Hotels, clinics and town halls keep asking us for a robot that greets visitors and guides them to the right room. I'd like one in our catalogue: person-sized, on wheels, with a robe-shaped body, two arms that swing to greet and point (they carry nothing) and a head that turns and nods. Reckon on 80 a year, many in the customer's colours.

It works indoors on hard floors and thin carpet. It has to get through 800 mm doors with 100 mm spare each side, and turn on the spot. Keep it under 1.8 m and 65 kg. The middle of its 10 inch touchscreen goes between 0.85 and 1.1 m up, for wheelchair users, on a VESA 75 mount. The head should turn 50 degrees each way and nod 10 up and 15 down; the arms swing 60 forward and 15 back. I want at least 0.6 m/s, 8 mm sills and 1:12 ramps, and it must stay put on a ramp if the power fails. From top speed it stops within 200 mm on the level. It has to notice people, furniture and stair edges whichever way it drives, and staff must be able to push it aside when it's off. Visitors will lean on it: 100 N down on the end of an arm, the brow or the screen mustn't break anything.

Six hours on a charge, at no more than 70 W on average. It uses our 24 V, 5 A docking station, whose two contacts sit one above the other, 34 mm apart, centred 132 mm off the floor. One technician with hand tools should reach battery, fuses and drives on site. We machine, weld, bend sheet, paint and assemble here, and have regular suppliers for castings, plastics, composites, printing, springs, rubber, plating and electronics.

**Design reasoning**

**What the floor and the visitors ask**

I budget 50 kg, but my tally of the parts comes nearer 57, so I size everything for 57 kg, or 560 N. A 1:12 ramp then pulls with 46 N. A visitor's 100 N matters most where it has a lever: at an arm's tip, 360 mm from the shoulder, it makes 36 N m.

**Six wheels and one uneven floor**

The doors allow 600 mm of width. I first consider two driven wheels at the back and one castor in front. In a chassis 525 mm long, with its axle 177 mm behind the middle, the front edge swings 441 mm from the axle. That is 882 mm across, too much for turning in a doorway. The support line also passes only 87 mm from the middle. So the axle goes through the middle and four twin-wheel castors stand at the corners. Turned inward, at their worst, they still support the robot 135 mm to each side.

Six wheels can't all touch a real floor if the driven ones are rigid. Each 165 mm hub motor therefore hangs in a milled aluminium carrier that slides on two 12 mm ground posts, 10 mm up and 10 mm down, under two coil springs. Four springs at 48 N and two wheel units of about 4.4 kg put 278 N on the tyres. With a friction of 0.6 they can pull 167 N. Rolling forward, the front castors carry about 150 N, and an 8 mm sill takes 0.79 of that, or 118 N. The motors give 2 × 5 N m / 0.0825 m = 121 N continuously, and more at their 12 N m peak.

Each hub has a spring-applied 4 N m brake. The pair hold 97 N, twice the ramp's pull. On the level they stop 57 kg from 0.7 m/s in 0.14 m, or 0.18 m with 50 ms of delay. A button on the back lifts them while it is held, so staff can push the robot.

The chassis is a sandwich: a 5 mm steel base plate, a 4 mm deck and 18 mm pillars between. Laser-cut steel puts the weight low. The 4.8 kg battery lies forward, because the body leans back.

**Seeing all round**

A scanner behind a front window would be blind to the rear when the robot turns. I leave a 20 mm slot between chassis and body and put a 360 degree scanner in it. Only four posts cross its view. The front two are 13 mm round; the rear two are 56 by 40 mm, because cables rise inside them, and each hides about 18 degrees. Two ultrasonic sensors back up the scanner behind. Four floor sensors look out through the same slot, 30 degrees down. From 261 mm up, their beams meet the floor about 440 mm beyond the castors, well outside the stopping distance. A bumper with switch strips covers the front and the sides.

**A body for eighty a year**

A shell that carried the arms and screen itself would have to be thick. I use four slotted 20 × 40 aluminium uprights, 920 mm long, between laser-cut 5 mm plates. A welded frame would need a jig and machining afterwards. Here, drilled index holes catch the screw tips and set the heights.

The shells can then be light. The front shell is 918 mm tall, too large for an injection tool at 80 a year and for most powder printers. It is formed from ABS sheet and routed, 3 mm thick, and so are the rear shell and the chassis covers. That asks for shapes that leave a tool in one direction. Helmet, yokes and arm shells have bosses and undercuts, so they are printed in PA12 and painted. Only the seam catches, 20 to a robot and 1,600 a year, earn a mould.

The touchscreen sits in a milled housing with VESA 75 holes, tilted back 9 degrees. A 100 N push down acts 139 mm ahead of the uprights. The bracket's screws, 68 mm apart in height, see about 200 N on the upper pair.

**Arms and a head that give way**

One shoulder axis and a fixed elbow are enough to greet and point. An arm weighs about 0.85 kg. Even with its mass 200 mm out it needs 1.7 N m, and the geared stepper gives 2.5. A self-locking worm would turn the arm into a rigid lever against a visitor, so a friction clutch slips at 3 N m instead. After that a slotted steel cam meets a 10 mm pin, 27 mm from the axis. With the 100 N square to the arm, 36 N m puts 1.33 kN on the pin. The levers along the shaft turn that into (1,333 × 30.5 + 100 × 57) / 21 = 2.2 kN on the inner bearing, which is rated 2.36 kN static.

The head's cables need the middle of the neck. A motor on the pan axis would block it, so a stepper stands beside it and turns a hollow sleeve through 22 and 88 teeth. About 2.7 kg at 100 mm, brought to 60 degrees a second in 0.2 s, needs 0.14 N m; the drive gives 1.

The nod must hold without power, which a worm motor does and a stepper doesn't. A 1.7 kg head with its mass 70 mm off the axis needs 1.2 N m, against 1.8. A clutch on the pinion slips before a hand can strip the worm. With the head fully down, 100 N on the brow acts 175 mm out, and the stop pin, 36 mm from the axis, takes about 490 N.

**Power, wiring, assembly**

Computers and sensors take 38 W, the lights 6, wheels and brakes 27 for two thirds of the time, and the steppers 13 for half of it: 69 W. A 24 V, 20 Ah pack, less a tenth kept back, gives 432 / 69 = 6.3 hours. The stop button cuts the motors and drops the brakes while the computers run on. The dock contacts lie 115 and 149 mm above the floor. Cables rise in the rear posts, pass up the neck sleeve and leave for the arm lights through the hollow shoulder shafts.

The chassis is built first, then frame, drives, shells, arms and head. Four seam screws free a chassis cover; fuses and plugs lie behind the rear one. The battery slides out forward after the sensor block, a stop and the strap. With the robot raised, a wheel drops out downward when its axle clamp is off. Once rear shell and collars are off, the rear yoke comes away and uncovers the shoulder and pan drives.

**Check against the brief**

- Doors: met as drawn, 512 mm wide, 144 mm spare each side, of which the larger chassis may take 44. Turning on the spot: met, in a circle of 630 mm as drawn.
- Height: met, 1.61 m. Mass: met on estimate as drawn, 50 to 57 kg; that leaves 8 kg for the larger chassis, to be weighed.
- Screen centre: met, 988 mm. VESA 75: met. Customer's colours: met, the outer shells are painted.
- Head: met, 60 degrees each way, 15 up and 20 down. Arms: met, 70 forward and 20 back.
- Speed: met, 81 rpm gives 0.7 m/s. Ramp and power failure: met by calculation. Sill: 121 N against 118 N as drawn; motors and springs have to be worked out again for the heavier chassis, then tested, above all on carpet.
- Stop: 0.18 m on paper, but 0.20 m, with nothing in hand, if the larger chassis brings the robot to 65 kg; top speed must then drop to 0.65 m/s, for 0.17 m. The brakes' delay is to be tested.
- People, furniture and stair edges: provided for, to be tested; what covers the rear posts' shadows has to be settled first.
- Pushing it when off: met through the release button, as long as the pack keeps its reserve. With a flat pack it's missed: the brakes stay on, and need a second release.
- 100 N loads: the figures above hold, with only 7% in hand at the shoulder bearing, and none if a fully raised arm is pushed up and sideways at once, so that bearing needs a higher rating. The printed crown, arm shells and screen mount, with their bonds and screws, aren't worked out yet; all to be tested.
- Standing firm when a visitor leans on it: missed. A level push of 77 N at screen height tips the robot from the side, and the larger chassis that cures it has still to be worked out.
- Six hours and 70 W: not shown. The 69 W rest on estimates and leave out the heavier chassis; to be reckoned with it, and tested.
- Dock: contact heights met. Whether the station reaches contacts 11 mm behind the cover, in 6 mm slits, and its voltage fills a lithium pack, I must ask the buyer. Service: met for battery, fuses, arm and head drives; missed for the wheel drives, because a wheel needs the robot raised or laid down and nobody should lift 57 kg alone. The service kit needs a jack and a stand that keeps the robot upright; where they bear has to be worked out, and whether one person manages with them is to be tested.

Some weak spots stay open. A level push at screen height lifts the front castors at about 40 N. At roughly 55 N the tyres skid and the robot rolls away. If a castor is caught, 560 N × 0.149 m / 0.988 m = 84 N tips it. From the side 77 N does so with every castor free, because the far tyre grips up to 83 N. None of this I accept: the castors must stand further apart in a chassis that is larger, and needs more room to turn, but still turns in an 800 mm doorway, keeps within 600 mm of width and 65 kg, and leaves the floor sensors' beams free. How far, and with which springs and brakes, has to be worked out so that a leaning visitor neither tips the robot nor sends it rolling, and then tested. The bumper stands only 4.5 mm ahead of the cover, which takes the rest of a knock, and its band is held by bonds alone; it must stand further out, with clips or screws to back the bonds. A raised arm reaches 46 mm past the chassis, level with a seated visitor's face, so the controller keeps the robot standing until both arms are down. It parks them 5 degrees behind their zero, where flags on the stop cams cover the home sensors, and lets the wheels turn only while both sensors are covered. If a visitor lifts an arm on the way, the robot stops. The axle clamps' screws may take only 3 N m. The visor's lower edge and the hatch frame's bond line are thin, and their strength is still to be calculated.

I still have to bring the wider stance, the jack's bearing points, the stronger shoulder bearing, the second brake release, the sensing in the rear posts' shadows and the bumper's changes into the model below; each of them holds up its release.

design.py (build123d, millimetres) builds the pieces and their assembly, and ends with product, the parts list, where each made piece names the folder of its shop programs. Its other words: bodies: what moves as one, the first standing still; joins: how the copies of a body hold; joints: a tree, each at 0 in the pose drawn; stops: copies that meet at the end of a range; couples: gears, screws, belts and cables; rolls: how it runs on the floor; springs: their two ends; cables: drawn only; order: each copy with the way it comes from, and how far; show: about six seconds of the product at work; along: threaded on before the wire is fixed; yearly: how many are made in a year; spec: the ratings, loads, sizes and flows of such a product; drives: what moves each axis. Part 1 of 5:

FILE: design.py
"""Reception and guide robot: wheeled chassis, robe-shaped body, two swinging arms, a head that pans and nods.

The robot faces -Y, its left arm is at +X. Shells and covers are cut from skins that stand in the robot's own frame.
"""
import functools
import math

from build123d import *


WALL = 3  # formed shells, helmet and arms
GLUE, SEAM = 0.2, 0.4  # bond line; gap between covers

# Chassis skin: a square with bowed sides; rows are (height, growth of the outline)
CHASSIS_X, CHASSIS_Y, CHASSIS_BOW, CHASSIS_CORNER = 244, 252, 1300, 80
CHASSIS_ROWS = [(32, 8.5), (83, 6.5), (89, 1.5), (197, -2), (202, -6), (208, -7), (235, -28)]
CHASSIS_LOW, CHASSIS_TOP = CHASSIS_ROWS[0][0], CHASSIS_ROWS[-1][0]
TOP_OPENING = (384, 400, 50)
BAND_TOP, BAND_PROUD, BAND_END, BAND_GAP = 61, 3.3, (152, 174), 1  # the band gives way under the covers' edge
# Behind the band, at the front and on each side: a switch strip on a foam pad that gives 14 mm, on a bracket under the base plate
BUMPER_Z, BUMPER_L, BUMPER_BACK, BUMPER_PAD = (36, 56), 236, 14, 20
BUMPER_T, BUMPER_TAB, BUMPER_SCREW = 4, (28, 40), 20
SEAM_SCREW_Y, SEAM_SCREW_Z, SEAM_STRIP = 7, (121, 186), (26, 106, 196)
SEAM_ARM, SEAM_ARM_W, SEAM_ARM_X = [(176, 228), (210, 228), (233, 200), (234, 178), (229, 178), (176, 212)], 24, 184  # from a seam bar up to the deck
RANGE_Z, RANGE_OVAL, RANGE_EYE = 185, (-13, 27, 17), (14, 15)
DOCK_Z, DOCK_EYE, DOCK_PITCH, DOCK_SLIT = 132, 15, 34, (66, 6)  # the slits' ends are round

# Body skin; rows are (height, front, half width at the corner, corner facet, half width, taper of the sides, rear corner radius, back)
BODY_ROWS = [(250, -227, 204, 24, 228, 6, 60, 237), (400, -208, 201, 22, 219, 7, 60, 200), (550, -183, 197, 21, 212, 8, 60, 178), (720, -149, 193, 19, 207, 9, 60, 167),
             (880, -115, 189, 17, 201, 9, 58, 163), (1050, -71, 183, 16, 195, 7, 50, 166), (1180, -38, 181, 14, 190, 5, 43, 171), (1272, -13, 180, 14, 188, 4, 40, 173)]
SHOULDER_ROWS = [(1284, -7, 179, 14, 187, 4, 38, 171), (1293, 1, 177, 13, 185, 4, 34, 167), (1298, 10, 174, 12, 181, 4, 30, 163), (1301, 20, 169, 11, 176, 4, 26, 159)]
FRONT_BOW, BACK_BOW, WIDEST_Y = 450, 420, 30
HEM_LOW, SHELL_LOW, SHELL_TOP, SEAM_Y = 255, 280, 1198, 28  # the seam between the shells
RECESS, RECESS_ROUND, LEDGE_Z, SIDE_STEP = 5, 8, 904, (-66, -12)
STEP_SECTION = [(-4, -4), (1.5, 1.5), (14.5, 7)]  # down from apron, chest and flanks to the skirt: (run, depth)
APRON = [(96, 459, 46), (205, 830, -60), (150, 916, 20)]  # circles (x, z, radius) that its edge runs round
NOTCH, NOTCH_ROUND, NOTCH_END = [(58, 1062), (90, 1175), (178, SHELL_TOP)], 26, 100
TRIM, TRIM_LAP, TRIM_PROUD, CAP_LOW = 7, 4, 1.2, 1206
GRILLE_Z, GRILLE_PITCH, GRILLE_STEP, GRILLE_SLOT = 486, 10.5, 37, (26, 4)
PANEL_ANGLE, PANEL_DEPTH, PANEL_ENDS = 40, 186, ((405, 45), (824, 30))  # side panels; their run round to the back
LIGHT_EDGES, PANEL_EDGE, PANEL_WALL = (3.2, 7), 7.3, 2.6
PANEL_OUTLINE = [(-82, 402), (-8, 349), (60, 400), (88, 455), (42, 765), (4, 824), (-26, 849), (-58, 822), (-102, 765), (-114, 455)]
YOKE_LOW, YOKE_SUNK, YOKE_WALL, YOKE_X, CAP_T = 1040, 3.4, 2.6, 183, 7
HATCH_Z, HATCH, HATCH_SCREWS = 630, (172, 320, 16), (112, 296)
STOP_Z, BUTTON_X, BUTTON_Z, PANEL_HOLES = 1110, 25, 1055, (22.3, 16.2)  # stop, reset and brake release
LEAD_HOLE, CHEEK_SLOT = 10, (6, 3.6)  # under the lights, for their plugs: JST XH and 1.25 mm pitch

# Neck and head; rows are (height, half width, front, back)
NECK_Y, NECK_D, NECK_LOW, BALL_R, BALL_TOP, NOD_Z = 90, 90, 1303, 62, 1398, 1405
COLLAR_D, COLLAR_BORE, COLLAR_TOP, COLLAR_GAP, COLLAR_FACET, NECK_BEAD = (130, 117), 94.4, 1346, 52, [(50, -1), (70, -1), (70, 15)], (1342, 4, 0.8)
COLLAR_TIER, TIER_GAP = (102, 11), 78  # the collar's upper step: diameter, height; where it begins, from the front
LUG_TURN, LUG_R, LUG, LUG_SEAT = 50, (48, 56), (16, 14), 59.5  # a lug on the rear yoke takes each collar's screw
HEAD_ROWS = [(1351, 30, -21, 48), (1358, 51, -30, 112), (1369, 76, -36, 166), (1383, 96, -39, 200), (1400, 111, -42, 226), (1425, 122, -43, 239), (1455, 129, -44, 247), (1484, 135, -41, 256),
             (1503, 133, -38, 247), (1522, 128, -33, 226), (1547, 116, -21, 203), (1575, 94, 3, 181), (1597, 61, 39, 154), (1607, 32, 70, 132), (1610, 12, 90, 114)]
HEAD_FULLNESS, THROAT_D, CHIN_Y = 2.3, 144, 48
BROW_LINE = [(-60, 1460), (0, 1468), (17, 1478), (32, 1488), (58, 1486), (105, 1478), (162, 1483), (270, 1492)]
BEAD_LINE, BEAD_PROUD = [(-60, 1570), (-22, 1532), (3, 1510), (30, 1500), (58, 1495), (105, 1489), (162, 1493), (270, 1502)], 0.7  # a raised band along the helmet's edge
CHEEK_LINE = [(-60, 1352), (-23, 1356), (0, 1361), (24, 1371), (43, 1385), (60, 1404), (83, 1433), (102, 1458), (120, 1468), (160, 1474), (270, 1483)]
LIP_PLAN, LIP_ROUND = [(0, -40), (75, 29), (100, 42), (100, -60)], 47  # under the chin the lower lip of the light's groove ends in an upright land
RIM_LINE = [(-60, 1536), (-31, 1519), (-8, 1504), (19, 1489), (50, 1475), (68, 1454), (60, 1425), (39, 1397), (12, 1377), (-18, 1363), (-60, 1356)]
VISOR_LINE = [(-59, 1527), (-33, 1511), (-12, 1497), (15, 1482), (44, 1469), (58, 1453), (51, 1428), (31, 1402), (5, 1382), (-22, 1369), (-59, 1362)]
VISOR_WALL, VISOR_BOX, VISOR_EDGE = 2, (1363, 1528, 64), [(160, 1500), (117, 1427), (101, 1400), (88, 1389), (73, 1379), (54, 1371), (34, 1366), (0, 1363.5)]
CROWN_X, CROWN_END, CROWN_RIBS, CHEEK_LEAD, CHEEK_BAND = 50, 190, [(40.5, 42.5), (45, 47.5)], (160, 1474), 9
CROWN_END_Z, CROWN_RAKE = 1560, 50  # the crown's rear seam leans back, and so runs square through the wall
RIB_SHORT, LAP_SHORT, CREST_SHORT = 3, 10, 30  # ribs, lap and crest end square too, so far before that seam
SPOILER_Z, SPOILER_RISE, SPOILER_PLAN = (1505, 1535), 26, [(70, 180), (106, 208), (106, 300)]  # its run round the back
SPOILER_SHOULDER = [(112, 1512), (88, SPOILER_Z[1])]  # its ends fall away with the helmet
POD_X, POD_FACE, POD_Z, LENS_X, LENS_Z, LENS_D, BEZEL_T = 38, -29, (1547, 1576), 17, 1562, 17, 1
FACE_DISPLAY, DISPLAY_SCREWS, EYE_Z, EYE_BACK = (78, 146, 6), (24, 60), 1455, -4  # its outline

# Arms: the side view runs round four circles (y, z, radius); levels are (inset, x at the shoulder, at the elbow, at the tip)
SHOULDER_Y, SHOULDER_Z = 73, 1230
ARM_CIRCLES = [(SHOULDER_Y, SHOULDER_Z, 47), (-41, 1070, -32), (-112, 921, 23), (30, 1058, 56)]
ARM_INSIDE = [(0, 222, 229, 230), (1.5, 210, 217, 226), (7, 199, 206, 221)]
ARM_OUTSIDE = [(0, 222, 229, 230), (0.8, 227, 237, 235), (4, 233, 243, 239), (13, 238, 247, 242)]
HAND_ENDS, HAND_R, HAND_LIGHT = ((-132, 906), (-42, 967)), 15, ((-78, 939), (-44, 965), 5)

# Screen
SCREEN, SCREEN_AT, SCREEN_TILT = (258, 170, 18), (0, -137, 988), 9
SCREEN_CORNER, SCREEN_RIM, SCREEN_FLOOR, GLASS_T, GLASS_LEDGE, SCREEN_WAY, SCREEN_BEVEL, SCREEN_TAPE = 8, 2, 5, 7, 6, 20, 1.5, 1
SCREEN_EDGE = 0.4  # both edges of the rim are broken, for the finger
VESA, MOUNT, MOUNT_BACK, MOUNT_SCREWS = 75, 95, -58, 37  # VESA 75 face; the mount behind the screen

# Threads; depths are those of the full thread
PILLAR_THREADS, GUIDE_THREAD, PIN_THREAD = ((6, 14), (8, 18)), (6, 14), (4, 9)
CARRIER_THREAD, PORT_THREAD, BLOCK_THREAD, HOUSING_THREAD, SLEEVE_THREAD, HUB_THREAD = 12, 14, 11, 7, 9, 6
PITCH = {3: 0.5, 4: 0.7, 5: 0.8, 6: 1, 8: 1.25, 10: 1.5}
CLEAR = {3: 3.4, 4: 4.5, 5: 5.5, 6: 6.6, 8: 9, 10: 11}
TAPPING, PILOT, TAPPING_CLEAR = 3.5, 2.7, 4
K_FACTOR, RING_EDGE = 0.38, 0.4
SEAT_PRESS, PIN_PRESS, SLIP_FIT = 0.015, 0.025, 0.03  # off a bearing seat (N7), off a pin's reamed hole, off a shaft
SQUEEZED = 0.7  # what is left of a foam's thickness
LOOM_HOLE, LOOM_GROMMET = 22, (18, 4, 25)  # bore, grip, rim

BASE_Z, BASE_T, DECK_Z, DECK_T, ALU_T = 86, 5, 228, 4, 5
BASE_TOP, DECK_TOP = BASE_Z + BASE_T, DECK_Z + DECK_T
CORNER_X, CORNER_Y = 157, 165
# The castors right the robot with 83 N m. A push of 55 N on the screen tilts it 4 degrees and unloads the braked tyres, so that it rolls away before it tips
CASTOR_Y, CASTOR_D, CASTOR_W, CASTOR_TYRE, CASTOR_TRAIL = 177, 75, 52, 17, 22
CASTOR_PLATE, CASTOR_HOLES, CASTOR_RACE = (76, 58, 3.5), (64, 44), (40, 3.5)
WHEEL_D, WHEEL_W, TRACK, AXLE_D, AXLE_FLAT, AXLE_END = 165, 46, 400, 16, 7, 132
AXLE_Z = WHEEL_D / 2
GUIDE_X, GUIDE_Y, GUIDE_D, TRAVEL = 154, 45, 12, 10
BUFFER, BRAKE = (26, 5), (96, 11)
CARRIER_Z, CARRIER_H, CARRIER_T, CARRIER_L, LEG_W, LEG_LOW = BASE_TOP + BUFFER[1] + TRAVEL, 63, 30, 120, 46, 78
CLAMP_T, CLAMP_SCREWS = 8, (16, 30)
BUSH_D, BUSH_L, SEAT_SPIGOT, SEAT_FLANGE = 21, 57, 5, 2  # LM12LUU
SPRING_Z = CARRIER_Z + CARRIER_H + SEAT_FLANGE
SPRING_D, SPRING_WIRE, SPRING_COILS, SPRING_FREE = 32, 2.2, 6, 89  # 48 N each as fitted: the tyres carry half of the robot and pull 165 N; a 10 mm sill takes 140
PILLAR_STEPS = [(18, DECK_Z - BASE_TOP)]
GUIDE_STEPS = [(GUIDE_D, DECK_Z - BASE_TOP)]
SEAT_Z = CARRIER_Z + CARRIER_H - SEAT_SPIGOT
SEAT_STEPS, SEAT_BORE = [(BUSH_D + 0.08, SEAT_SPIGOT), (SPRING_D, SPRING_Z - SEAT_Z), (BUFFER[0], DECK_Z - BUFFER[1] - TRAVEL - SEAT_Z)], GUIDE_D + 0.8
HEM_PLATE_Z = HEM_LOW + WALL
POST_STEPS, POST_BORE = [(13, HEM_PLATE_Z - DECK_TOP)], 8.5
REAR_POST, REAR_POST_X, TRUNK_X = (56, 40, 4), 140, 128
BATTERY, BATTERY_Y, PAD_T, STRAP_W, STRAP_T, STRAP_SCREW_X = (168, 180, 103), -85, 4, 50, 2, 101  # the pack lies forward, against the body's lean
SCANNER_BASE, SCANNER_HEAD, SCANNER_SCREWS = (66, 17), (56, 23), 52
SCANNER_PLATE, SCANNER_PLATE_T, SCANNER_PLATE_X = (100, 80), 2, 43
SENSOR_BLOCK, SENSOR_SCREWS, CONTACT, CONTACT_Y = (92, -232, 198), (56, -217), (60, 5, 1), -241

# Bought boxes: (length, width, height), screw pattern, centre
WHEEL_DRIVER = ((97, 150, 31), (70, 140), (-80, 110))
FUSE_HOLDER = ((56, 24, 26), (46, 0), (-62, 206))
NAV_COMPUTER = ((112, 136, 46), (80, 126), (0, -114))
CONVERTER = ((96, 58, 28), (86, 0), (0, 90))
MAIN_COMPUTER = ((160, 96, 26), (150, 70), (0, -45))
AMPLIFIER = ((84, 44, 20), (74, 0), (0, -130))
LOOM_PLUG = ((24, 44, 18), (0, 34), (-68, -130))
CHASSIS_BOARD, FUSE_PROPS = ((150, 160), (142, 152), (45, 118)), [(2, 58), (-32, -14)]  # two more standoffs take the push on the fuses
JOINT_BOARD = ((150, 110), (142, 102), (0, 85))
CHASSIS_PLUGS = {"battery": (-58, 66), "wheels": (-58, -1), "switch": (-8, 50), "converter": (-8.5, 34), "joints": (-24.5, -7), "charge": (60, 67), "dock": (60, 52), "stop": (68, -4),
                 "left brake": (68, 24), "right brake": (68, 14), "driver": (-68, -24), "computer": (-68, -46), "receiver": (-52, -73), "sonar 1": (68, -44), "sonar 2": (68, -57),
                 **{f"floor {k + 1}": (13 * k - 39, -73) for k in range(4)}, **{f"bumper {k + 1}": (10 * k + 12, -73) for k in range(3)}}
JOINT_PLUGS = {"left motor": (-40, 47), "pan motor": (0, 47), "right motor": (40, 47), "left home": (-68, 32), "pan home": (-68, 19), "right home": (68, 32), "left arm": (-68, 0), "right arm": (68, 12),
               "left body": (-68, -12), "right body": (68, 0), "supply": (-52, -46), "computer": (-22, -47), "head lights": (4, -47), "encoder": (26, -47), "nod motor": (50, -47)}
BOARD_T, STANDOFF_H, FLANGE_T = 1.6, 8, 3

# Body frame
HEM_PLATE_TOP, WAIST_Z, TOP_PLATE_Z = HEM_PLATE_Z + ALU_T, 875, 1183
WAIST_TOP, TOP_PLATE_TOP = WAIST_Z + ALU_T, TOP_PLATE_Z + ALU_T
UPRIGHT_X, UPRIGHT_Y, PROFILE, SLOT_MOUTH, SLOT_LIP, SLOT_WIDE, SLOT_DEEP, PROFILE_CORE = 100, (22, 118), 20, 6.2, 1.8, 11, 6.1, 4.2
UPRIGHT_FRONT = UPRIGHT_Y[0] - PROFILE
HEM_SCREWS = [(110, -145), (-110, -145), (65, 192), (-65, 192)]
# Floor sensors look out from under the hem, and meet the floor 440 mm ahead of the castors and 110 mm outside them; a stop from 0.7 m/s takes 180
FLOOR_EYE_X, FLOOR_EYE_Y, FLOOR_DIP, FLOOR_SPLAY, FLOOR_SLOT = 100, (-186, 192), 30, 25, 14
FLOOR_SENSOR, FLOOR_NOSE, FLOOR_NUT = (12, 50), 27, (17, 4)
FLOOR_T, FLOOR_BRACKET_W, FLOOR_FOOT, FLOOR_LEG, FLOOR_SCREWS = 2, 32, (6, 8), (11, 11), 21  # foot and leg: before and behind their holes
RIB_X, RIB_SCREWS = 70, {"low rear": 168, "waist rear": 118}
FRONT_RIBS, FRONT_SCREW_X = {"low": (-172, HEM_PLATE_TOP), "waist": (-66, WAIST_TOP)}, 138  # (y, z) of the brackets that the front shell is screwed to
SHELL_BRACKET, SHELL_BRACKET_W, SHELL_BRACKET_FEET = (32, 40), 20, (16, 32)
RIB_SCREW_X, RIB_FOOT_X, SHELL_SCREWS = 36, 56, [(RIB_X, 296), (RIB_X, 891), (RIB_X, 1175)]
TRAY, TRAY_Z, TRAY_T, TRAY_SCREW_Z = (224, 320), 640, 5, 140
STAY_Z, STAY_Y, STAY_FLOOR, STAY_WALL, STAY_GAP = (325, 530, 735, 940, 1110), (-14, 24), 5, 2.5, 0.8
CATCH, CATCH_Y, CATCH_PIN, CATCH_HIGH, CATCH_TILT, CATCH_PLAY = (14, 24, 3), (8, 67), (4.5, 6, 6), 12, 5.5, 0.5  # pin: diameter, shank, taper
CATCH_RIB, DRAFT = 3.6, 1
BRACKET_T, BRACKET_W, BRACKET_X, BRACKET_SCREW_Z = 3, 100, 62, 34
INDEX_HOLE = (5.3, 12)
ANGLE_LEG, ANGLE_HOLE, ANGLE_T = 28, 18, 4.5
YOKE_LUGS = [(135, 11), (-135, 11), (135, 118), (-135, 118)]
YOKE_SKIRT, YOKE_TONGUE, YOKE_SEAM = 1165, 112, 83
CAP_X, CAP_SCREWS, CAP_SUNK, FELT = YOKE_X + 0.2, [(64, 1258), (77, 1266)], 3.2, (34, 3)
SPEAKER, SPEAKER_PITCH, SPEAKER_CUT, BAFFLE, BAFFLE_T, GASKET_T = (78, 34), 63, 72, 96, 18, 2
GASKET_GAP, GASKET_STOP = SQUEEZED * GASKET_T, 7.5

# Shoulder drive, along X from the motor out
NEMA, NEMA_PITCH, NEMA_PILOT = 42.3, 31, 22  # NEMA 17 face
GEARHEAD_X, GEARHEAD, GEARHEAD_PILOT, GEARHEAD_PCD, SHOULDER_MOTOR_L, MOTOR_BRACKET_T, MOTOR_BRACKET_W, MOTOR_FEET = 103, (36, 33), 22, 28, 34, 3, 44, (122, 26)
COUPLING_X, COUPLING_D, COUPLING_BORE, OLDHAM, OLDHAM_TONGUE = (110, 140), 32, 8, (14, 21), (8, 2.5)
CAM_X, CAM_T, CAM_R, FLAG_R, STOP_R, STOP_PIN, HOME_GAP = COUPLING_X[1], 6, 37, 41, 27, (10, 35), 0.6
BLOCK_X, BLOCK_T, BLOCK_W, BLOCK_SCREWS = 150, 26, 44, 28
SHOULDER_BEARING = (12, 28, 8, 31, 1.5)  # bore, outside, width, flange, its thickness
SHAFT_X, SHAFT_FLAT, SHAFT_HEX, HEX_PILOT, CLIP_X, SHAFT_BORE, WIRE_HOLE = (128, 214), 3.5, 10, 9.5, 147.4, 6, 5.5
WIRE_X, WIRE_SLOT = BLOCK_X + BLOCK_T / 2, 10  # the arm light's wire leaves the shaft between the bearings, and swings in a slot of the block
WIRE_GROMMET = (3, 3, 6.5)  # bore, grip, rim
ARM_CONNECTOR, SPINE_WAY = (5.8, 4, 10), 12  # plug and socket of 1.25 mm pitch: mated they pass flange and spine, the plug alone passes the shaft
COLLAR_X = BLOCK_X + BLOCK_T + SHOULDER_BEARING[4]
FLANGE_X, SPINE_X, SPINE_T, FLANGE_PCD, ARM_SET_X = 186, 218, 6, 30, 194.5
SHAFT_STEPS = [(d, x - SHAFT_X[0]) for d, x in ((COUPLING_BORE - SLIP_FIT, CAM_X), (SHOULDER_BEARING[0] - SLIP_FIT, COLLAR_X), (16, FLANGE_X), (12, SHAFT_X[1]))]
FLANGE_STEPS = [(24, SPINE_X - FLANGE_X - 7), (42, SPINE_X - FLANGE_X)]
ARM_SCREWS, FOREARM_SCREW, ARM_PEGS = [(73, 1185), (62, 1110), (52, 1048)], (-26, 997), [(-108, 922), (-62, 977)]
ARM_BOSS, ARM_RIB, ARM_PEG, PEG_SLOT = (13, 11), (30, 2.5), 5, 2  # bosses of the inner and the outer shell
ARM_RANGE, PAN_RANGE, NOD_RANGE = (-20, 70), (-60, 60), (-15, 20)
OVERRUN, NOD_OVERRUN = 5, 2  # from a range's end to its stop; the nod's stops come before the chin meets the collar

# Neck
MODULE, WHEEL_TEETH, PINION_TEETH, BACKLASH, GEAR_T = 1, 88, 22, 0.08, 8
CENTRES = MODULE * (WHEEL_TEETH + PINION_TEETH) / 2 + 0.15  # room for the scatter of bolted motors
NECK_BEARING, HOUSING_D, HOUSING_H, HOUSING_PCD, SPIGOT = (35, 47, 7), 62, 60, 55, (44, 2)
LOW_BEARING_Z, PAN_GEAR_Z, NECK_PLATE_Z, NECK_PLATE_D = TOP_PLATE_TOP + 8, 1171, 1330, 80
TOP_BEARING_Z = TOP_PLATE_TOP + HOUSING_H - NECK_BEARING[2] - 0.2
PAN_GEAR_TOP, GEAR_RECESS = PAN_GEAR_Z + GEAR_T, 3
SLEEVE_Z, SLEEVE_BORE, SLEEVE_PCD, SLEEVE_TURNS = PAN_GEAR_TOP - GEAR_RECESS, 20, (27.5, 30), (45, 135, 225, 330)  # one screw is out of step, so gear and plate fit one way only
PAN_GEAR_BORES = [(SLEEVE_BORE, GEAR_T - GEAR_RECESS), (NECK_BEARING[0], GEAR_T)]
HOUSING_STEPS = [(SPIGOT[0], SPIGOT[1]), (HOUSING_D, SPIGOT[1] + HOUSING_H)]
HOUSING_BORES = [(41, LOW_BEARING_Z - TOP_PLATE_TOP + SPIGOT[1]), (NECK_BEARING[1], SPIGOT[1] + HOUSING_H)]
SLEEVE_STEPS = [(NECK_BEARING[0] - SLIP_FIT, TOP_BEARING_Z + NECK_BEARING[2] - SLEEVE_Z), (39, NECK_PLATE_Z - SLEEVE_Z)]
SPACER_STEPS, SPACER_BORE = [(46.8, TOP_BEARING_Z - LOW_BEARING_Z - NECK_BEARING[2])], 43
DISTANCE_STEPS, DISTANCE_BORE = [(38.6, LOW_BEARING_Z - PAN_GEAR_TOP - 0.1)], 35.2
RETAINER_T, RING_MAGNET, PINION_BORES, PIN_SPACER_BORE = 3, (32, 25.1, 3), (5.02, 10), 10.1
PINION_STEPS = [(MODULE * (PINION_TEETH + 2), GEAR_T), (15, 14)]
DISC_SPRING, CLUTCH_WASHER, CLUTCH_SEAT, CLUTCH_THREAD = (20, 10.2, 0.5, 0.75), (12, 4.3, 1), (6.05, 9.4), (4, 6)  # the spring is 1.15 high when free
CLUTCH_STEPS = [(PINION_BORES[1] - SLIP_FIT, DISC_SPRING[3] + GEAR_T), (PINION_STEPS[1][0], DISC_SPRING[3] + PINION_STEPS[1][1])]
GEAR_PIN, PAN_PIN_R, PAN_FLAG_L, PAN_SENSOR = 6, 37, 10, (30, -26)
PIN_HOLE = GEAR_PIN - PIN_PRESS
NECK_PLATE_TOP, CHEEK_X, CHEEK_T, CHEEK_W, CHEEK_FOOT, CHEEK_SCREWS, NECK_SCREW_Y = NECK_PLATE_Z + ALU_T, 27, 3, 54, 5, (12, 21), 34
HUB_X, HUB_W, HUB_TOP, HUB_SCREWS, NOD_PCD, NOD_PIN_R = (-18, 8), 36, 20, ((-13, -3), 12), 32, 36
NOD_BEARING, PIN_COLLAR, PIN_SPIGOT, WORM_BOSS = (10, 22, 6, 25, 1.5), 13, (7, 2.5), 10
PIN_END = CHEEK_X - CHEEK_T + PIN_SPIGOT[1]
PIN_STEPS = [(d, x + PIN_END) for d, x in ((PIN_SPIGOT[0] - SLIP_FIT, CHEEK_T - CHEEK_X), (NOD_BEARING[0] - SLIP_FIT, HUB_X[1] + NOD_BEARING[4]), (PIN_COLLAR, CHEEK_X - CHEEK_T), (PIN_SPIGOT[0] - SLIP_FIT, PIN_END))]
PIN_SPACER_STEPS = [(PIN_COLLAR, CHEEK_X - CHEEK_T + HUB_X[0] - NOD_BEARING[4])]
WORM_BOX, WORM_END, WORM_HOLES = (46, 32, 25), 14.5, [(u, v) for u in (-9, 9) for v in (-8, 25)]
HEAD_PLATE_Z, HEAD_PLATE_T = NOD_Z + HUB_TOP, 4
HEAD_PLATE_TOP = HEAD_PLATE_Z + HEAD_PLATE_T
CHIN_BOSSES, FRAME_BOSSES, HELMET_POSTS, EYE_SCREWS = [(88, 135), (-88, 135)], [(76, 36), (-76, 36)], [(62, 190), (-62, 190)], [(20, 12), (-20, 12)]
MIC_Y, MIC_Z, MIC_D, MIC_SCREW_X, MIC_PCD, MIC_PORT = 102, 1597, 66, 24, 44, (3, 10)


# ---------------------------------------------------------------- skins

def both_ways(points):
    """A half outline (x, y) and its mirror image, as one closed run."""
    return [*points, *((-x, y) for x, y in points[::-1] if x)]


def prism(plane, wire, near, far):
    """The flat wire, drawn in the plane, carried from near to far along the plane's normal."""
    return Solid.extrude(plane.offset(near).from_local_coords(Face(wire)), plane.z_dir * (far - near))


def outline(points, radius=0, rounded=None):
    wire = Wire.make_polygon(points)
    if not radius:
        return wire
    corners = [v for v in wire.vertices() if rounded is None or any(math.dist((v.X, v.Y), p) < 0.01 for p in rounded)]
    return Face(wire).fillet_2d(radius, corners).outer_wire()


def block(x, y, z):
    return Solid.make_box(x[1] - x[0], y[1] - y[0], z[1] - z[0], Plane((x[0], y[0], z[0])))


def rod(d, start, end):
    start, end = Vector(start), Vector(end)
    return Solid.make_cylinder(d / 2, (end - start).length, Plane(start, z_dir=end - start))


def across(d, place, x0, x1):
    return rod(d, (x0, *place), (x1, *place))


def shifted(points, by):
    """An open run of points moved to its left by a distance, with mitred corners."""
    p = [Vector(q) for q in points]
    left = [Vector(-(b - a).Y, (b - a).X).normalized() for a, b in zip(p, p[1:])]
    moves = [left[0], *((a + b) / (1 + a.dot(b)) for a, b in zip(left, left[1:])), left[-1]]
    return [((q + m * by).X, (q + m * by).Y) for q, m in zip(p, moves)]


def chassis_wire(z, grow):
    front, side = Vector(0, CHASSIS_Y - CHASSIS_BOW), Vector(CHASSIS_X - CHASSIS_BOW, 0)
    way = (front - side).normalized()
    centre = (front + side) / 2 + Vector(-way.Y, way.X) * math.sqrt((CHASSIS_BOW - CHASSIS_CORNER) ** 2 - (front - side).length ** 2 / 4)
    a, b = ((centre - c).normalized() for c in (front, side))
    p, m, q = (centre + v.normalized() * (CHASSIS_CORNER + grow) for v in (a, a + b, b))
    quarter = [(0, CHASSIS_Y + grow), *((v.X, v.Y) for v in (p, m, q))]
    ring = both_ways([*quarter, (CHASSIS_X + grow, 0), *((x, -y) for x, y in quarter[::-1])])
    return Wire([Edge.make_three_point_arc(*((*ring[(k + i) % 16], z) for i in range(3))) for k in range(1, 16, 2)])


@functools.cache
def chassis_skin(inset, below=0):
    """The chassis' outside, or a surface so far under it; below: how far it runs on past the lower edge."""
    rows = [(grow, z) for z, grow in CHASSIS_ROWS]
    rows = shifted([*rows, (rows[-1][0] - 10, CHASSIS_TOP)], inset)[:-1]
    (g0, z0), (g1, z1) = rows[:2]
    low = CHASSIS_LOW - below
    rows[0] = (g0 + (g1 - g0) * (low - z0) / (z1 - z0), low)
    return Solid.make_loft([chassis_wire(z, grow) for grow, z in rows], True)


def body_row(z):
    """The body's row at any height."""
    a, b = next(((a, b) for a, b in zip(BODY_ROWS, BODY_ROWS[1:]) if z <= b[0]), BODY_ROWS[-2:])
    return [u + (v - u) * (z - a[0]) / (b[0] - a[0]) for u, v in zip(a, b)]


def body_wire(row, inset):
    """Bowed front, corner facets, tapering sides, round rear corners, bowed back."""
    z, front, corner, facet, wide, taper, radius, back = row
    turn, taper = math.asin(corner / FRONT_BOW), math.radians(taper)
    p1 = Vector(corner, front + FRONT_BOW * (1 - math.cos(turn)))
    p2 = p1 + Vector(facet, 0).rotate(Axis.Z, 60)
    p3 = Vector(wide, max(WIDEST_Y, p2.Y + 8))
    along, out, middle = Vector(-math.sin(taper), math.cos(taper)), Vector(math.cos(taper), math.sin(taper)), Vector(0, back - BACK_BOW)
    start = p3 - out * radius - middle
    centre = middle + start + along * (math.sqrt(start.dot(along) ** 2 - start.length ** 2 + (BACK_BOW - radius) ** 2) - start.dot(along))
    rear = (centre - middle).normalized()
    run = [p1 - Vector(math.cos(turn), math.sin(turn)), p1, p2, p3, p3 + along]
    half = [(0, front + inset), *shifted(run, inset)[1:4], *(tuple(centre + v.normalized() * (radius - inset))[:2] for v in (out, out + rear, rear)), (0, back - inset)]
    p = [(*q, z) for q in both_ways(half)]
    arc, line = Edge.make_three_point_arc, Edge.make_line
    return Wire([arc(p[13], p[0], p[1]), *(line(p[k], p[k + 1]) for k in (1, 2, 3)), arc(*p[4:7]), arc(*p[6:9]), arc(*p[8:11]), *(line(p[k], p[k + 1]) for k in (10, 11, 12))])


@functools.cache
def body_skin(inset):
    return Solid.make_loft([body_wire(row, inset) for row in BODY_ROWS])


def front_y(x, z):
    return body_row(z)[1] + FRONT_BOW - math.sqrt(FRONT_BOW ** 2 - x * x)


def beside_apron(edge, t, run, depth):
    """A point so far outside the apron's edge, and so deep under the front."""
    on_front = lambda x, z: Vector(x, front_y(x, z), z)
    (x, z, _), (dx, dz, _) = edge @ t, edge % t
    point = on_front(x, z)
    inward = (on_front(x, z + 1) - point).cross(on_front(x + 1, z) - point).normalized()
    return point + inward.cross(on_front(x + dx, z + dz) - point).normalized() * run + inward * depth


def raised_zone(inset):
    """Apron, chest and flanks, which stand proud of the skirt."""
    step, loops = shifted(STEP_SECTION, inset), []
    edges = belt([*APRON, *((-x, z, r) for x, z, r in APRON[::-1])]).order_edges()
    for place, y in ((step[0], -300), *((place, None) for place in step), (step[-1], 100)):
        runs = [[beside_apron(edge, k / 3, *place) for k in range(3)] for edge in edges]
        loops.append(Wire([Edge.make_spline([(p.X, y or p.Y, p.Z) for p in (*run, following[0])], parameters=[0, 1, 2, 3]) for run, following in zip(runs, [*runs[1:], runs[0]])]))
    chest = [*(body_wire(body_row(LEDGE_Z - run), depth) for run, depth in step[::-1]), body_wire([1400, *body_row(LEDGE_Z)[1:]], -20)]
    flanks = []
    for z in (240, 480, 720, 950):
        y = SIDE_STEP[0] + (SIDE_STEP[1] - SIDE_STEP[0]) * (z - SHELL_LOW) / (LEDGE_Z - SHELL_LOW)
        x = seat(body_skin(0), (400, y, max(z, 251)), (-1, 0, 0)).position.X
        flanks.append(Wire.make_polygon([(u, v, z) for u, v in both_ways([*((x - depth, y - run) for run, depth in step[::-1]), (x + 30, 300)])]))
    return Solid.make_loft(chest, True).fuse(Solid.make_loft(flanks)).fuse(Solid.make_loft(loops, True))


@functools.cache
def front_skin(inset):
    return (body_skin(inset) & raised_zone(inset)).fuse(body_skin(inset + RECESS))


def panel_plane(side):
    """Looks at a rear corner from outside: X runs across the panel, Y up."""
    out = Vector(side * math.cos(math.radians(PANEL_ANGLE)), math.sin(math.radians(PANEL_ANGLE)))
    return Plane((0, 0, 0), x_dir=Vector(0, 0, 1).cross(out), z_dir=out)


def panel_zone(side, inset):
    """The slice off a rear corner in which its panel lies."""
    (low, low_slope), (top, top_slope) = PANEL_ENDS
    run = [(PANEL_DEPTH + 90, top + 90 / math.tan(math.radians(top_slope))), (PANEL_DEPTH, top), (PANEL_DEPTH, low), (PANEL_DEPTH + 90, low - 90 / math.tan(math.radians(low_slope)))]
    run = shifted(run, inset)
    out = panel_plane(side).z_dir
    return prism(Plane((0, 0, 0), x_dir=out, z_dir=out.cross(Vector(0, 0, 1))), outline(run, 45 - inset, run[1:3]), -220, 220)


@functools.cache
def rear_skin(inset):
    skin = body_skin(inset) & block((-300, 300), (SEAM_Y - 2 - inset / 3, 300), (SHELL_LOW - 10 - inset, SHELL_TOP + 10 + inset))
    for side in (1, -1):
        skin -= panel_zone(side, -inset) - body_skin(inset + RECESS)
    floor = body_skin(inset + RECESS).shell()
    edges = [e for face in skin.faces() if all(floor.distance_to(e @ 0.5) < 0.05 for e in face.edges()) for e in face.edges()]
    return skin.solid().fillet(RECESS_ROUND + inset, [e for e in edges if edges.count(e) == 1])


def notch(grow=0):
    """The chest's V, in which the yoke shows."""
    edge = shifted(NOTCH, -grow)
    run = both_ways([(edge[0][0], NOTCH[0][1] - grow), edge[1], (edge[1][0] + 2 * (edge[2][0] - edge[1][0]), edge[1][1] + 2 * (edge[2][1] - edge[1][1])), (270, 1300)])
    face = Face(outline(run, NOTCH_ROUND - grow, [run[1], run[-2]]))
    return prism(Plane.XZ, face.fillet_2d(9, face.vertices().group_by(Axis.Y)[0]).outer_wire(), -NOTCH_END + grow, 150)


@functools.cache
def yoke_skin(inset):
    top = [BODY_ROWS[-1], *SHOULDER_ROWS]
    sink = (inset - YOKE_SUNK) / (top[-1][0] - top[0][0])
    crest = Solid.make_loft([body_wire((row[0] - sink * (row[0] - top[0][0]), *row[1:]), inset) for row in top])
    flat = YOKE_X + YOKE_SUNK - inset
    return body_skin(inset).fuse(crest) & block((-flat, flat), (-200, 300), (YOKE_LOW - inset + YOKE_SUNK, 1400))


def evenly(rows, count):
    """Rows at even steps, on curves that pass through the given ones without overshooting."""
    steps = [math.hypot(b[0] - a[0], sum(abs(v - u) for u, v in zip(a[1:], b[1:])) / (len(a) - 1)) for a, b in zip(rows, rows[1:])]
    rates = [[(v - u) / h for u, v in zip(a, b)] for a, b, h in zip(rows, rows[1:], steps)]
    slopes = [rates[0], *([2 * p * q / (p + q) if p * q > 0 else 0 for p, q in zip(a, b)] for a, b in zip(rates, rates[1:])), rates[-1]]
    for i in range(count):
        s, k = i * sum(steps) / (count - 1), 0
        while k < len(steps) - 1 and s > steps[k]:
            s, k = s - steps[k], k + 1
        t, h = s / steps[k], steps[k]
        yield [(1 + 2 * t) * (1 - t) ** 2 * a + t * (1 - t) ** 2 * h * p + t * t * (3 - 2 * t) * b + t * t * (t - 1) * h * q for a, b, p, q in zip(rows[k], rows[k + 1], slopes[k], slopes[k + 1])]


@functools.cache
def head_skin(inset):
    """The helmet's outside, or a surface so far under it."""
    low, top = HEAD_ROWS[0][0], HEAD_ROWS[-1][0]
    _, widest, fore, aft = max(HEAD_ROWS, key=lambda row: row[1])
    full = lambda c: math.copysign(abs(c) ** (2 / HEAD_FULLNESS), c)
    wires = []
    for z, wide, front, back in evenly(HEAD_ROWS, 35):
        ring = [(wide * full(math.sin(t)), (front + back) / 2 + (back - front) / 2 * full(math.cos(t))) for t in (math.radians(a) for a in range(15, 375, 30))]
        points = [(x * (1 - inset / widest), y - inset * (2 * y - fore - aft) / (aft - fore), z - inset * (2 * z - low - top) / (top - low)) for x, y in ring]
        way = sum(((Vector(points[-k]) - Vector(points[k])) * 3 * (math.sqrt(3) - 2) ** k for k in range(1, 7)), Vector())  # closes the ring without a kink
        wires.append(Wire([Edge.make_spline([*points, points[0]], [way, way], parameters=list(range(13)), scale=False)]))
    return Solid.make_loft(wires)


@functools.cache
def head_layer(outer, inner):
    return head_skin(outer) - head_skin(inner)


def side_zone(line, close=None):
    """What a curve in the side view encloses, right across the head; close: the height of the zone's far edge."""
    corners = [line[-1], *([(line[-1][0], close), (line[0][0], close)] if close else []), line[0]]
    return prism(Plane.YZ, Wire([Edge.make_spline(line), *(Edge.make_line(a, b) for a, b in zip(corners, corners[1:]))]), -160, 160)


def arm_plane(level):
    points = [Vector(x, y, z) for x, (y, z, _) in zip(level, (ARM_CIRCLES[0], ARM_CIRCLES[3], ARM_CIRCLES[2]))]
    normal = (points[1] - points[0]).cross(points[2] - points[0])
    return lambda y, z: points[0].X - (normal.Y * (y - points[0].Y) + normal.Z * (z - points[0].Z)) / normal.X


def belt(circles, place=lambda u, v: (u, v)):
    """A closed run of lines and arcs, anticlockwise round circles (u, v, radius); a negative radius is a hollow."""
    normals = []
    for (u0, v0, r0), (u1, v1, r1) in zip(circles, [*circles[1:], circles[0]]):
        normals.append(math.atan2(v1 - v0, u1 - u0) - math.acos((r0 - r1) / math.hypot(u1 - u0, v1 - v0)))
    at = lambda k, a: place(circles[k][0] + circles[k][2] * math.cos(a), circles[k][1] + circles[k][2] * math.sin(a))
    edges = []
    for k, (a, b) in enumerate(zip([normals[-1], *normals], normals)):
        sweep = (b - a) % math.tau if circles[k][2] > 0 else -((a - b) % math.tau)
        edges += [Edge.make_three_point_arc(at(k, a), at(k, a + sweep / 2), at(k, b)), Edge.make_line(at(k, b), at((k + 1) % len(circles), b))]
    return Wire(edges)


@functools.cache
def arm_skin(outer, inset):
    """The left arm's outer or inner half, or a surface so far under it, which runs on past the parting."""
    levels, way = (ARM_OUTSIDE, 1) if outer else (ARM_INSIDE, -1)
    wires = []
    for k, (edge, *level) in enumerate(levels):
        share = k / (len(levels) - 1)
        x = arm_plane([v - way * (inset * share ** 2 if k else abs(inset) / 3) for v in level])
        wires.append(belt([(y, z, r - edge - inset * (1 - 0.6 * share ** 2)) for y, z, r in ARM_CIRCLES], lambda y, z: (x(y, z), y, z)))
    return Solid.make_loft(wires)


def capsule(ends, radius):
    return prism(Plane.YZ, belt([(*end, radius) for end in ends]), 200, 260)


def seat(skin, start, way):
    """Where a ray from outside meets the skin; Z is the outward normal there."""
    point, normal = min(skin.find_intersection_points(Axis(start, way)), key=lambda hit: (hit[0] - Vector(start)).length)
    normal = normal if normal.dot(Vector(way)) < 0 else -normal
    return Location(Plane(point, x_dir=Vector(0, 0, 1).cross(normal), z_dir=normal))


def on_back(x, z, skin=None):
    return seat(skin or body_skin(0), (x, 400, z), (0, -1, 0))


def facing(point, way, x_dir=None):
    return Location(Plane(point, x_dir=x_dir, z_dir=way))


def hole(at, d, depth, above=2):
    """A hole down from a place, along its Z."""
    return at * rod(d, (0, 0, above), (0, 0, -depth))


def drilled(at, d, depth):
    """A blind hole down from a place, with the drill's point."""
    return at * spun([(0, 0), (0, -depth - 0.3 * d), (d / 2, -depth), (d / 2, 0)])


def tapped(at, d, depth):
    """A blind thread down from a place; the core hole goes three pitches deeper."""
    core, low = (d - PITCH[d]) / 2, -depth - 3 * PITCH[d]
    return at * spun([(0, 0), (0, low - 0.6 * core), (core, low), (core, -depth), (d / 2, -depth), (d / 2, 0)])


def spun(points):
    return Solid.revolve(Face(Wire.make_polygon([(r, 0, z) for r, z in points])), 360, Axis.Z)


def stepped(steps, edge=0.5, inside=False):
    """The line (r, z) of a turned piece from its steps (diameter, end), with every free edge chamfered."""
    points, low, way = [], 0, -1 if inside else 1
    for k, (d, high) in enumerate(steps):
        r = d / 2
        free = [not 0 <= i < len(steps) or way * (steps[i][0] - d) < 0 for i in (k - 1, k + 1)]
        points += [(r - way * edge, low), (r, low + edge)] if free[0] else [(r, low)]
        points += [(r, high - edge), (r - way * edge, high)] if free[1] else [(r, high)]
        low = high
    return points


def turned(steps, bores=None, edge=0.5):
    inner = stepped(bores if isinstance(bores, list) else [(bores, steps[-1][1])], edge, True) if bores else [(0, 0), (0, steps[-1][1])]
    return spun([*stepped(steps, edge), *inner[::-1]])


def circle_of(pcd, count, start=0):
    return [(pcd / 2 * math.cos(a), pcd / 2 * math.sin(a)) for a in (math.radians(start + 360 * k / count) for k in range(count))]


def hexagon(flats, low, high):
    return prism(Plane.XY, outline(circle_of(flats / math.cos(math.pi / 6), 6)), low, high)


def pattern(size, centre=(0, 0)):
    """The corners of a rectangle; two points where one side is 0."""
    return sorted({(centre[0] + i * size[0] / 2, centre[1] + j * size[1] / 2) for i in (1, -1) for j in (1, -1)})


def allowance(t):
    """The length in the flat of a right-angled bend with an inner radius of one thickness."""
    return math.pi / 2 * t * (1 + K_FACTOR)


def bend_lines(t, legs):
    """The middles of right-angled bends in the flat, and its end, from the legs' outside lengths; the first leg starts at 0."""
    lines, x = [], 0
    for k, leg in enumerate(legs[:-1]):
        x += leg - 2 * t * (2 if k else 1) + allowance(t) * (1 if k else 0.5)
        lines.append(x)
    return lines, x + allowance(t) / 2 + legs[-1] - 2 * t


def angle_bend(t, legs):
    """Bend and end in the flat of an angle: from the origin to the outside of the foot, and the foot."""
    (line,), end = bend_lines(t, legs)
    return [(line, 1)], end


def folded(flat, t, bends):
    """The flat, on z = 0, folded about lines along Y: bends are (x, right angles up, or down if negative), from x = 0 outward."""
    parts = []
    strip = lambda a, b: [Solid.extrude(face, (0, 0, t)) for face in (flat & block((min(a, b), max(a, b)), (-500, 500), (-1, 1))).faces()]
    for side in (1, -1):
        place, start = Location(), 0
        for x, up in [bend for bend in bends if bend[0] * side > 0]:
            half = abs(up) * allowance(t) / 2
            parts += [place * s for s in strip(start, x - side * half)]
            edge, axis = x - side * half, Axis((x - side * half, 0, 2 * t if up > 0 else -t), (0, -side * up, 0))
            for span in (tab.bounding_box() for tab in strip(x - half, x + half)):
                parts.append(place * Solid.revolve(Face(Wire.make_polygon([(edge, span.min.Y, 0), (edge, span.max.Y, 0), (edge, span.max.Y, t), (edge, span.min.Y, t)])), 90 * abs(up), axis))
            place = place * Pos(axis.position) * Rot(0, -side * up * 90, 0) * Pos(-axis.position) * Pos(-2 * side * half, 0, 0)
            start = x + side * half
        parts += [place * s for s in strip(start, side * 1000)] if (flat.bounding_box().max.X if side > 0 else -flat.bounding_box().min.X) > 0.01 else []
    return parts[0].fuse(*parts[1:])


def toothed(teeth):
    """The outline of an involute spur gear, 20 degrees, with a tooth on +X."""
    pitch, angle = MODULE * teeth / 2, math.radians(20)
    base, tip, root = pitch * math.cos(angle), pitch + MODULE, pitch - 1.25 * MODULE
    involute = lambda a: math.tan(a) - a
    half = lambda r: (math.pi * MODULE / 2 - BACKLASH) / (2 * pitch) + involute(angle) - involute(math.acos(min(base / r, 1)))
    radii, edges = [root + (tip - root) * k / 3 for k in range(4)], []
    for k in range(teeth):
        flank = lambda tooth, way: [(r * math.cos(a), r * math.sin(a)) for r in radii for a in [math.tau * tooth / teeth + way * half(r)]]
        rise, fall, following = flank(k, -1), flank(k, 1), flank(k + 1, -1)
        edges += [Edge.make_spline(rise), Edge.make_line(rise[-1], fall[-1]), Edge.make_spline(fall[::-1]), Edge.make_line(fall[0], following[0])]
    return Face(Wire(edges))


def arc_slot(radius, width, start, end):
    """A curved slot about the origin, between two angles."""
    at = lambda r, a: (r * math.cos(math.radians(a)), r * math.sin(math.radians(a)))
    cap = lambda a, way: Vector(at(radius, a)) + Vector(at(width / 2, a + way * 90))
    outer, inner, arc = radius + width / 2, radius - width / 2, Edge.make_three_point_arc
    return Face(Wire([arc(at(outer, start), at(outer, (start + end) / 2), at(outer, end)), arc(at(outer, end), cap(end, 1), at(inner, end)),
                      arc(at(inner, end), at(inner, (start + end) / 2), at(inner, start)), arc(at(inner, start), cap(start, -1), at(outer, start))]))


def window(plane, size, radius, centre, near, far):
    x, y = size[0] / 2, size[1] / 2
    return prism(plane, outline([(centre[0] + i * x, centre[1] + j * y) for i, j in ((-1, -1), (1, -1), (1, 1), (-1, 1))], radius), near, far)


def slit(plane, ends, width, near, far):
    return prism(plane, belt([(*end, width / 2) for end in ends]), near, far)


UP = (Align.CENTER, Align.CENTER, Align.MIN)
DOWN = (Align.CENTER, Align.CENTER, Align.MAX)
CUT, KEEP = Mode.SUBTRACT, Mode.INTERSECT
WIDE = (-400, 400)


# ---------------------------------------------------------------- chassis covers

SEAM_AT = [seat(chassis_skin(0), (side * 400, way * SEAM_SCREW_Y, z), (-side, 0, 0)) for way in (-1, 1) for side in (1, -1) for z in SEAM_SCREW_Z]
SWITCH_AT, SOCKET_AT = (on_back(x, 150, chassis_skin(0)) for x in (45, -45))
SONAR_AT = [on_back(x, 125, chassis_skin(0)) for x in (110, -110)]


def cover_drills(side):
    return [at for at in SEAM_AT if side * at.position.Y > 0]


def band_zone(gap):
    """What the bumper takes of the chassis' foot, with a gap round it."""
    run = [(-300, BAND_TOP), (BAND_END[0], BAND_TOP), (2 * BAND_END[1] - BAND_END[0], 2 * CHASSIS_LOW - BAND_TOP)]
    run = shifted(run, gap)
    return outline([*run, (-300, run[-1][1])])

def chassis_cover(side):
    """The front (-1) or rear (1) half."""
    half = side > 0
    with BuildPart() as cover:
        add(chassis_skin(0) - chassis_skin(WALL, 10))
        split(bisect_by=Plane.XZ.offset(-side * SEAM / 2), keep=Keep.BOTTOM if half else Keep.TOP)
        with BuildSketch(Plane.XY.offset(DECK_Z)):
            RectangleRounded(*TOP_OPENING)
        extrude(amount=20, mode=CUT)
        add([prism(Plane.YZ, band_zone(BAND_GAP), *WIDE), *(hole(at, CLEAR[4], 5) for at in cover_drills(side))], mode=CUT)
    return cover.part


def sensor_openings():
    """Ends and width of each opening in the chassis' front."""
    x, long, high = RANGE_OVAL
    slits = [([(way * (DOCK_SLIT[0] - DOCK_SLIT[1]) / 2, DOCK_Z + k * DOCK_PITCH / 2) for way in (-1, 1)], DOCK_SLIT[1]) for k in (-1, 1)]
    return [([(x + way * (long - high) / 2, RANGE_Z) for way in (-1, 1)], high), ([(RANGE_EYE[0], RANGE_Z)], RANGE_EYE[1]), ([(0, DOCK_Z)], DOCK_EYE), *slits]


def along_y(openings, near, far, grow=0):
    """Round and oblong openings of a front view, from one y to another."""
    return [slit(Plane.XZ, ends, wide + grow, -far, -near) if len(ends) > 1 else rod(wide + grow, *((ends[0][0], y, ends[0][1]) for y in (near, far))) for ends, wide in openings]


def make_front_cover():
    with BuildPart() as cover:
        add(chassis_cover(-1))
        add(along_y(sensor_openings(), -270, -230), mode=CUT)
    return cover.part


def make_rear_cover():
    with BuildPart() as cover:
        add(chassis_cover(1))
        add([hole(SWITCH_AT, PANEL_HOLES[0], 6), *(hole(at, PANEL_HOLES[1], 6) for at in (SOCKET_AT, *SONAR_AT))], mode=CUT)
    return cover.part


def band():
    return (chassis_skin(-BAND_PROUD) & prism(Plane.YZ, band_zone(0), *WIDE)) - chassis_skin(WALL - BAND_PROUD, 10)


def make_bumper_band():
    with BuildPart() as front:
        add(band())
        split(bisect_by=Plane.XZ)
    return front.part


@functools.cache
def make_left_bumper_strip():
    with BuildPart() as strip:
        add(band() & block((0, 300), (SEAM, 300), WIDE))
    return strip.part


def mirrored(piece):
    with BuildPart() as other:
        add(mirror(piece, Plane.YZ, mode=Mode.PRIVATE))
    return other.part


def make_right_bumper_strip():
    return mirrored(make_left_bumper_strip())


BUMPERS = [Rot(0, 0, turn) * Pos(0, half - BUMPER_BACK) for turn, half in ((180, CHASSIS_Y), (-90, CHASSIS_X), (90, CHASSIS_X))]  # on the brackets' faces; Y looks out
BUMPER_H, BUMPER_MID = BUMPER_Z[1] - BUMPER_Z[0], sum(BUMPER_Z) / 2
BUMPER_BENDS, BUMPER_END = angle_bend(BUMPER_T, (BASE_Z - BUMPER_MID, BUMPER_TAB[1]))
BUMPER_PITCH = BUMPER_L - BUMPER_TAB[0]
BUMPER_SCREWS = [tuple((at * Pos(x, y)).position)[:2] for at in BUMPERS for x, y in pattern((BUMPER_PITCH, 0), (0, -BUMPER_SCREW))]


def flat_bumper_bracket():
    """The pad's middle lies at the origin; +X runs up to two tabs, which pass either side of a wheel"""
    with BuildSketch() as flat:
        with Locations(((BUMPER_END - BUMPER_H / 2) / 2, 0)):
            RectangleRounded(BUMPER_END + BUMPER_H / 2, BUMPER_L, 3)
        with Locations((BUMPER_BENDS[0][0] - allowance(BUMPER_T) / 2 - 5, 0)):
            RectangleRounded(100, BUMPER_PITCH - BUMPER_TAB[0], 4, align=(Align.MIN, Align.CENTER), mode=CUT)
        add(holes(6, pattern((0, BUMPER_PITCH), (BUMPER_END - BUMPER_TAB[1] + BUMPER_SCREW, 0))), mode=CUT)
    return flat.sketch


def make_bumper_bracket():
    return bent(flat_bumper_bracket(), BUMPER_T, BUMPER_BENDS)


def flat_bumper_pad():
    radius = CHASSIS_BOW - BUMPER_BACK + BUMPER_PAD
    with BuildSketch() as flat:
        with Locations((0, BUMPER_PAD - radius)):
            Circle(radius)
        Rectangle(BUMPER_L, 2 * BUMPER_PAD, align=(Align.CENTER, Align.MIN), mode=KEEP)
    return flat.sketch


def make_bumper_pad():
    return plate(flat_bumper_pad(), BUMPER_H)


def seam_layer(outer, inner, d, arm=None):
    wide, low, top = SEAM_STRIP
    with BuildPart() as layer:
        with BuildSketch(Plane.YZ):
            Polygon(*both_ways([(0, low), (wide / 2, low + 8), (wide / 2, top - 5), (wide / 4, top)]), align=None)
        extrude(amount=300)
        add(chassis_skin(outer), mode=KEEP)
        add(chassis_skin(inner, 10), mode=CUT)
        if arm:
            add(arm)
        add([hole(at, d, 20, 5) for at in SEAM_AT if at.position.X > 0], mode=CUT)
    return layer.part


@functools.cache
def make_seam_strip():
    return seam_layer(-1.5, -0.1, CLEAR[4])


@functools.cache
def make_seam_bar():
    """Hangs from the deck, so that the seam screws alone hold the covers"""
    arm = prism(Plane.XZ, outline(SEAM_ARM), -SEAM_ARM_W / 2, SEAM_ARM_W / 2) - [hole(Pos(x, y, DECK_Z), PILOT, 14) for x, y in SEAM_ARM_SCREWS[2:]]
    return seam_layer(WALL + 0.1, WALL + 9, 5, arm)


# ---------------------------------------------------------------- running gear

CORNERS = pattern((2 * CORNER_X, 2 * CORNER_Y))
GUIDES = pattern((2 * GUIDE_X, 2 * GUIDE_Y))
TRUNKS = pattern((2 * TRUNK_X, 0), (0, CORNER_Y))
SWIVELS, SEAM_ARM_SCREWS = pattern((2 * CORNER_X, 2 * CASTOR_Y)), pattern((2 * SEAM_ARM_X, 2 * SEAM_SCREW_Y))
CASTOR_SCREWS = [place for swivel in SWIVELS for place in pattern(CASTOR_HOLES, swivel)]
STRAP_SCREWS, STOP_SCREWS = pattern((2 * STRAP_SCREW_X, STRAP_W - 20), (0, BATTERY_Y)), pattern((0, BATTERY[1] + 2 * ANGLE_HOLE), (0, BATTERY_Y))
BASE_TAPS = {3: [(CHASSIS_BOARD[2][0] + x, CHASSIS_BOARD[2][1] + y) for x, y in (*pattern(CHASSIS_BOARD[1]), *FUSE_PROPS)],
             5: [*STRAP_SCREWS, *STOP_SCREWS, *CASTOR_SCREWS, *BUMPER_SCREWS],
             4: [*pattern(*WHEEL_DRIVER[1:]), *pattern(*FUSE_HOLDER[1:]), *pattern((SENSOR_SCREWS[0], 0), (0, SENSOR_SCREWS[1]))]}
BASE_SUNK = (False, {PILLAR_THREADS[0][0]: CORNERS})
DECK_TAPS, DECK_DRILLS = {4: pattern((2 * SCANNER_PLATE_X, 0))}, {TAPPING_CLEAR: SEAM_ARM_SCREWS}


def plate(flat, t, taps=None, drills=None, sunk=None):
    """A laser-cut plate on z = 0 with tapped and drilled holes {size: places}; sunk: (from above?, {size: places}) for countersinks."""
    with BuildPart() as part:
        extrude(flat, t, dir=(0, 0, 1))
        for d, places in [*(taps or {}).items(), *(drills or {}).items()]:
            with Locations(*((x, y, t) for x, y in places)):
                Hole(d / 2, t)
        for d, places in (sunk[1] if sunk else {}).items():
            with Locations(*(Pos(x, y, t) if sunk[0] else Pos(x, y) * Rot(180, 0, 0) for x, y in places)):
                CounterSinkHole(CLEAR[d] / 2, 1.12 * d, t, 90)
    return part.part


def holes(d, places):
    with BuildSketch() as cut:
        with Locations(*places):
            Circle(d / 2)
    return cut.sketch


def flat_base_plate():
    with BuildSketch() as flat:
        add(Face(chassis_wire(0, -9)))
        with Locations(*pattern((TRACK, 0))):
            RectangleRounded(WHEEL_W + 10, WHEEL_D + 12, 8, mode=CUT)
        with Locations(*pattern((2 * 140, 0))):
            RectangleRounded(76, LEG_W + 10, 8, mode=CUT)
        add(holes(CLEAR[6], GUIDES), mode=CUT)
    return flat.sketch


def make_base_plate():
    return plate(flat_base_plate(), BASE_T, BASE_TAPS, sunk=BASE_SUNK)


def flat_deck():
    """A closed roof over battery and board: the scanner's plate and the rear posts cover its openings. Air comes through the wheel wells."""
    with BuildSketch() as flat:
        add(Face(chassis_wire(0, -32)))
        RectangleRounded(SCANNER_BASE[0] + 2, SCANNER_BASE[0] + 2, 6, mode=CUT)
        add([holes(CLEAR[8], CORNERS), holes(CLEAR[6], GUIDES), holes(LOOM_HOLE, TRUNKS)], mode=CUT)
    return flat.sketch


def make_deck():
    return plate(flat_deck(), DECK_T, DECK_TAPS, DECK_DRILLS)


def flat_scanner_plate():
    """Lifts out with the scanner, through the window in the hem plate"""
    with BuildSketch() as flat:
        RectangleRounded(*SCANNER_PLATE, 8)
        add([holes(SCANNER_HEAD[0] + 1, [(0, 0)]), holes(CLEAR[3], pattern((SCANNER_SCREWS,) * 2)), holes(CLEAR[4], DECK_TAPS[4])], mode=CUT)
    return flat.sketch


def make_scanner_plate():
    return plate(flat_scanner_plate(), SCANNER_PLATE_T)


def end_at(steps, top):
    return Pos(0, 0, steps[-1][1]) if top else Rot(180, 0, 0)


def make_pillar():
    with BuildPart() as pillar:
        add(turned(PILLAR_STEPS))
        add([tapped(end_at(PILLAR_STEPS, top), *size) for top, size in enumerate(PILLAR_THREADS)], mode=CUT)
    return pillar.part


def make_guide_post():
    with BuildPart() as post:
        add(turned(GUIDE_STEPS))
        add([tapped(end_at(GUIDE_STEPS, top), *GUIDE_THREAD) for top in (False, True)], mode=CUT)
    return post.part


def ring(steps, bore):
    with BuildPart() as part:
        add(turned(steps, bore, RING_EDGE))
    return part.part


def make_spring_seat():
    """Centres the spring, and meets the upper buffer."""
    return ring(SEAT_STEPS, SEAT_BORE)


def flat_ring(outer, inner):
    with BuildSketch() as flat:
        Circle(outer / 2)
        Circle(inner / 2, mode=CUT)
    return flat.sketch


def flat_travel_buffer():
    return flat_ring(BUFFER[0], GUIDE_D - 0.4)


def make_travel_buffer():
    return plate(flat_travel_buffer(), BUFFER[1])


def make_wheel_spring():  # drawn as a tube of its fitted length
    return plate(flat_ring(SPRING_D, SPRING_D - 2 * SPRING_WIRE), DECK_Z - SPRING_Z)


def flat_wheel_carrier():
    """Seen along the axle, which lies at the origin."""
    low, foot = CARRIER_Z - AXLE_Z, LEG_LOW - AXLE_Z
    with BuildSketch() as flat:
        with Locations((0, low + CARRIER_H / 2)):
            RectangleRounded(CARRIER_L, CARRIER_H, 3)
        with Locations((0, (low + foot) / 2 + 2)):
            Rectangle(LEG_W, low - foot + 4)
        fillet([v for v in flat.vertices() if abs(v.Y - low) < 0.01 and abs(v.X) < LEG_W], 6.5)
        with Locations((0, -AXLE_D)):
            SlotCenterToCenter(2 * AXLE_D, AXLE_D + 0.05, rotation=90, mode=CUT)
    return flat.sketch


CARRIER_TAPS = [(x, LEG_LOW - AXLE_Z, z) for z, x in pattern(CLAMP_SCREWS, (CARRIER_T / 2, 0))]
CARRIER_BORES = [(x, CARRIER_Z + CARRIER_H - AXLE_Z, CARRIER_T / 2) for x in (-GUIDE_Y, GUIDE_Y)]
